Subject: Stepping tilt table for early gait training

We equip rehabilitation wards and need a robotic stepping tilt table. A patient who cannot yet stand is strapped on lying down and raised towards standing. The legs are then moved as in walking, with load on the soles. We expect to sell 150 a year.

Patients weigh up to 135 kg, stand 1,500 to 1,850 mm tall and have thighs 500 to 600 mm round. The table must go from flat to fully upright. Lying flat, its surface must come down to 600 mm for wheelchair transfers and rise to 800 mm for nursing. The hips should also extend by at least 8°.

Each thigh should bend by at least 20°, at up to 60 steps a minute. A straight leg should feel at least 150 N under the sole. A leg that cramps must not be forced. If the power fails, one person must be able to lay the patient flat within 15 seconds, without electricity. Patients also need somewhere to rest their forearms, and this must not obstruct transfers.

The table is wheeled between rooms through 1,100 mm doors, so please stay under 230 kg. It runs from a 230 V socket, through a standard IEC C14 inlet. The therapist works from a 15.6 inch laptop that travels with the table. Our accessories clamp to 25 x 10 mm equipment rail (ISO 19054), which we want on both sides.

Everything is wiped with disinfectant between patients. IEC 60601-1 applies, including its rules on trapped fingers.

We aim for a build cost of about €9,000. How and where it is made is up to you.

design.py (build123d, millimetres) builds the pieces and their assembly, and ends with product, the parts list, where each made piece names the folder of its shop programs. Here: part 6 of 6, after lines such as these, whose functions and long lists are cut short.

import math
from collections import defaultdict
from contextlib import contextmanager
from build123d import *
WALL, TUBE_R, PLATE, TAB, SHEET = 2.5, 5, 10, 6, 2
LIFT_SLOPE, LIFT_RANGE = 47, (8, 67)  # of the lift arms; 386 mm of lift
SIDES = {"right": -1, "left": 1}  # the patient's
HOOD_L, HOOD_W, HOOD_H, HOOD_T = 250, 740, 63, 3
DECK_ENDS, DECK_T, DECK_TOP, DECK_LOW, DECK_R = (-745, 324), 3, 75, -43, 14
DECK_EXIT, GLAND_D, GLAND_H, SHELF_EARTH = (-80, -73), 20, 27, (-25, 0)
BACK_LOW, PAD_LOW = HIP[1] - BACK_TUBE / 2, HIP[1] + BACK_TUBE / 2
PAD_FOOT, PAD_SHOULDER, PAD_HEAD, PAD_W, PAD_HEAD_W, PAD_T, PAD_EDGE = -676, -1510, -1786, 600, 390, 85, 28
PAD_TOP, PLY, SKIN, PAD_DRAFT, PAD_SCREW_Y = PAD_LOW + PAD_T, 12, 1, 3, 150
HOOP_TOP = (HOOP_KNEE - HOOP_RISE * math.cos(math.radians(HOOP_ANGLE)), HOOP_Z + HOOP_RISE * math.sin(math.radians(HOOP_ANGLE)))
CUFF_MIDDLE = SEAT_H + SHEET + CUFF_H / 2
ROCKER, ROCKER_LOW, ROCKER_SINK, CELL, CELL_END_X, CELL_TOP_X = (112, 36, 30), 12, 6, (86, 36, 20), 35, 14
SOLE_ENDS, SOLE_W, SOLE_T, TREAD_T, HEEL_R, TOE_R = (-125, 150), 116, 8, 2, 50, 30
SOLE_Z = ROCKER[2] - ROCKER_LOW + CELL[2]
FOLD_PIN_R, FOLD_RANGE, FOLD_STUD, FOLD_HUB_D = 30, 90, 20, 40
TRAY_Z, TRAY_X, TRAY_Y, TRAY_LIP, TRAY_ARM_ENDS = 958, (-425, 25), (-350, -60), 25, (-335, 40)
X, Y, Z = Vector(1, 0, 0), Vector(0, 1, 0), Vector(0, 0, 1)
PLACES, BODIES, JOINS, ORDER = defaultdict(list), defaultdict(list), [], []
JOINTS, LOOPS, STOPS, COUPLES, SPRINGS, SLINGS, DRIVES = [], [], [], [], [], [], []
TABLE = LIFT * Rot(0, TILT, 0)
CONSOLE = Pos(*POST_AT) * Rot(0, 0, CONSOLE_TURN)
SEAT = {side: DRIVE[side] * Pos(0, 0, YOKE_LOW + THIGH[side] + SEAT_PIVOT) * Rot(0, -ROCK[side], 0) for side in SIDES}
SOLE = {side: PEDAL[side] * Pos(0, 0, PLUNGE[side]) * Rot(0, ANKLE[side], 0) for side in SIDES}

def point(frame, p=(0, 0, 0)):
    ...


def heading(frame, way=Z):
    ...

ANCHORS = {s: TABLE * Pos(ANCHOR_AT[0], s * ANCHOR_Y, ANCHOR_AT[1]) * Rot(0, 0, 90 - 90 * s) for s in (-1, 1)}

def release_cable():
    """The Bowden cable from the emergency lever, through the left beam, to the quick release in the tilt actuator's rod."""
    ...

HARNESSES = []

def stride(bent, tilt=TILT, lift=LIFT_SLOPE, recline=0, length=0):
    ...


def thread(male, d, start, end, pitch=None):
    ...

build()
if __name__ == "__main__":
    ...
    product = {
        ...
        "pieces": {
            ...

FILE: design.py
            "Gland nut": {"bought": "nylon locknut M20 x 1.5", "material": "PA6", "finish": "light grey plastic", "grams": 2, "threads": [thread(False, GLAND_D, (0, 0, 0), (0, 0, 6), 1.5)]},
            "Release base": {"bought": "emergency pull lever with guard nose, return spring and Bowden cable, for the actuator's quick release", "material": "aluminium", "finish": "black paint", "grams": 95},
            "Release lever": {"bought": "emergency pull lever with guard nose, return spring and Bowden cable, for the actuator's quick release", "material": "aluminium", "finish": "red paint", "grams": 27},
            "Release spacer": {"bought": "spacer 5.3 x 10 x 8, aluminium", "material": "aluminium", "finish": "aluminium", "grams": 1.2},
            "Hood pillar": {"bought": "hexagon standoff M5 x 60, male and female", "material": "steel", "finish": "zinc steel", "grams": 38, "threads": [thread(True, 5, (0, 0, 0), (0, 0, -10)), thread(False, 5, (0, 0, HOOD_H - HOOD_T), (0, 0, HOOD_H - HOOD_T - 15))]},
            "Bush 12": {"bought": "flanged composite bush 12 x 14 x 12, flange 20", "material": "mild steel strip with sintered bronze and PTFE lining", "finish": "tin-plated steel", "grams": 5},
            "Load cell": {"bought": "double-ended beam load cell 5 kN, 2 mV/V, 350 ohm", "material": "aluminium", "finish": "black paint", "grams": 150, "threads": [thread(False, 6, (s * x, 0, a), (s * x, 0, b)) for s in (-1, 1) for x, a, b in ((CELL_END_X, 0, 14), (CELL_TOP_X, CELL[2], CELL[2] - 14))]},
            "Heel washer": {"bought": "large washer ISO 7093 M4", "material": "steel", "finish": "zinc steel", "grams": 0.8},
            "Ankle pin": {"bought": "grooved clevis pin 12 x 55", "material": "steel", "finish": "zinc steel", "grams": 53},
            "Index pin": {"bought": "ball lock pin 6 x 50, button handle, stainless, 16 kN double shear", "material": "stainless steel", "finish": "black plastic", "grams": 20},
            "Lock lever": {"bought": "clamping lever M8 x 25, 78 long, brass tip", "material": "zinc", "finish": "black paint", "grams": 75, "threads": [thread(True, 8, (0, 0, 0), (0, 0, 25))]},
            "Tee nut": {"bought": "pronged tee nut M6 x 9", "material": "steel", "finish": "zinc steel", "grams": 4, "threads": [thread(False, 6, (0, 0, -9), (0, 0, 1.3))]},
            "Chest buckle": {"bought": "steel safety harness buckle with release catch and length adjuster, 10 kN, webbing clip for 50 mm", "material": "steel", "finish": "black plastic", "grams": 140},
            "Chest buckle button": {"bought": "steel safety harness buckle with release catch and length adjuster, 10 kN, webbing clip for 50 mm", "material": "PA6", "finish": "red plastic", "grams": 1.5},
            "Groin buckle": {"bought": "steel safety harness buckle with release catch and length adjuster, 10 kN, webbing clip for 38 mm", "material": "steel", "finish": "black plastic", "grams": 110},
            "Groin buckle button": {"bought": "steel safety harness buckle with release catch and length adjuster, 10 kN, webbing clip for 38 mm", "material": "PA6", "finish": "red plastic", "grams": 1.5},
            "Strap slide": {"bought": "steel adjusting slide, 10 kN, webbing clip for 38 mm", "material": "steel", "finish": "chrome", "grams": 26},
            "Wide slide": {"bought": "steel adjusting slide, 10 kN, webbing clip for 50 mm", "material": "steel", "finish": "chrome", "grams": 32},
            "Check slide": {"bought": "steel adjusting slide, 3 kN, webbing clip for 25 mm", "material": "steel", "finish": "chrome", "grams": 20},
            "Anchor ring": {"bought": "forged D ring, 10 kN, for 38 mm webbing", "material": "steel", "finish": "blackened steel", "grams": 39},
            "Snap hook": {"bought": "forged snap hook with a spring gate, 10 kN, eye for 38 mm webbing", "material": "steel", "finish": "blackened steel", "grams": 65},
            "Fold stop pin": {"bought": "hardened dowel pin 8 m6 x 35, steel, ISO 8734", "material": "hardened bearing steel", "finish": "steel", "grams": 13.8},
            "Thumb screw": {"bought": "star knob 32, M6 x 20", "material": "PA6", "finish": "black plastic", "grams": 13, "threads": [thread(True, 6, (0, 0, 0), (0, 0, 20))]},
            "Fold bush": {"bought": "hardened drill bush DIN 179 A, 10.1 x 15 n6 x 12", "material": "hardened steel", "finish": "steel", "grams": 9},
            "Fold plunger": {"bought": "index plunger M16 x 1.5, short, with return spring, hardened pin 10 x 10, stainless", "material": "stainless steel", "finish": "stainless steel", "grams": 36, "threads": [thread(True, 16, (0, 0, 0), (0, 0, -PLATE), 1.5)]},
            "Fold plunger pin": {"bought": "index plunger M16 x 1.5, short, with return spring, hardened pin 10 x 10, stainless", "material": "stainless steel", "finish": "stainless steel", "grams": 72},
            "Arm knob": {"bought": "star knob 42, M8 x 20", "material": "PA6", "finish": "black plastic", "grams": 28, "threads": [thread(True, 8, (0, 0, 0), (0, 0, FOLD_STUD))]},
            "Button screw M3x10": {"bought": "ISO7380 M3x10"},
            "Button screw M4x6": {"bought": "ISO7380 M4x6"},
            "Button screw M5x12": {"bought": "ISO7380 M5x12"},
            "Button screw M3x6": {"bought": "ISO7380 M3x6"},
            "Button screw M5x16": {"bought": "ISO7380 M5x16"},
            "Cap screw M4x16": {"bought": "ISO4762 M4x16"},
            "Button screw M4x10": {"bought": "ISO7380 M4x10"},
            "Button screw M4x12": {"bought": "ISO7380 M4x12"},
            "Button screw M8x16": {"bought": "ISO7380 M8x16"},
            "Cap screw M8x30": {"bought": "ISO4762 M8x30"},
            "Button screw M6x35": {"bought": "ISO7380 M6x35"},
            "Countersunk screw M6x45": {"bought": "ISO10642 M6x45"},
            "Cap screw M8x75": {"bought": "ISO4762 M8x75"},
            "Cap screw M8x65": {"bought": "ISO4762 M8x65"},
            "Cap screw M10x60": {"bought": "ISO4762 M10x60"},
            "Cap screw M10x20": {"bought": "ISO4762 M10x20"},
            "Cap screw M6x70": {"bought": "ISO4762 M6x70"},
            "Countersunk screw M6x20": {"bought": "ISO10642 M6x20"},
            "Button screw M6x12": {"bought": "ISO7380 M6x12"},
            "Cap screw M5x20": {"bought": "ISO4762 M5x20"},
            "Cap screw M5x45": {"bought": "ISO4762 M5x45"},
        },
        "bodies": dict(BODIES),
        "joins": JOINS,  # welds are MIG fillets, made in a jig
        "joints": JOINTS,
        "stops": STOPS,
        "loops": LOOPS,
        "couples": COUPLES,
        "springs": SPRINGS,
        "slings": SLINGS,
        "drives": DRIVES,
        "tools": [{"on": "Pad board-1", "at": point(TABLE, (-915, 0, PAD_TOP + 110)), "payload_kg": 135},
                  *[{"on": f"Cuff cradle-{k}", "at": point(SEAT[side], (0, 0, CUFF_MIDDLE)), "payload_kg": 15} for k, side in enumerate(SIDES, 1)]],
        "harnesses": HARNESSES,
        "cables": [release_cable()],
        "order": ORDER,
        "carries": [{"on": ["Footplate-1", "Footplate-2"], "newtons": 1350}],
        "show": [stride("left"), stride("right"), stride("left", tilt=45, recline=-10), stride(None, tilt=0, length=-40),
                 stride(None, tilt=0, lift=LIFT_RANGE[0], length=-40), stride(None, tilt=0), stride("right")],
        "spec": {"grams": 208000, "volts": 230, "watts": 600,
                 "loads": [{"on": "Footplate-2", "newtons": 1350, "way": heading(TABLE, X), "at": point(SOLE["left"], (30, 0, SOLE_Z + SOLE_T))},
                           {"on": "Strap hoop-1", "newtons": 1350, "way": heading(TABLE, X), "at": point(TABLE, (HOOP_TOP[0], 0, HOOP_TOP[1]))},
                           {"on": "Deck-1", "newtons": 1350, "way": heading(TABLE, -Z), "at": point(TABLE, (-150, 0, DECK_TOP))},
                           {"on": "Pad board-1", "newtons": 1350, "way": heading(TABLE, -Z), "at": point(TABLE, ((PAD_FOOT + PAD_HEAD) / 2, 0, PAD_LOW + PLY))},
                           {"on": "Harness lug-1", "newtons": 700, "way": heading(TABLE, (8, 0, 1)), "at": point(ANCHORS[-1])},
                           {"on": "Arm bar-1", "newtons": 660, "way": heading(TABLE, X), "at": point(PLACES["Arm bar"][0], (200, 0, 0))},
                           {"on": "Laptop tray-1", "newtons": 200, "way": [0, 0, -1], "at": point(CONSOLE, (TRAY_X[0] + 40, sum(TRAY_Y) / 2, TRAY_Z))}]},
    }
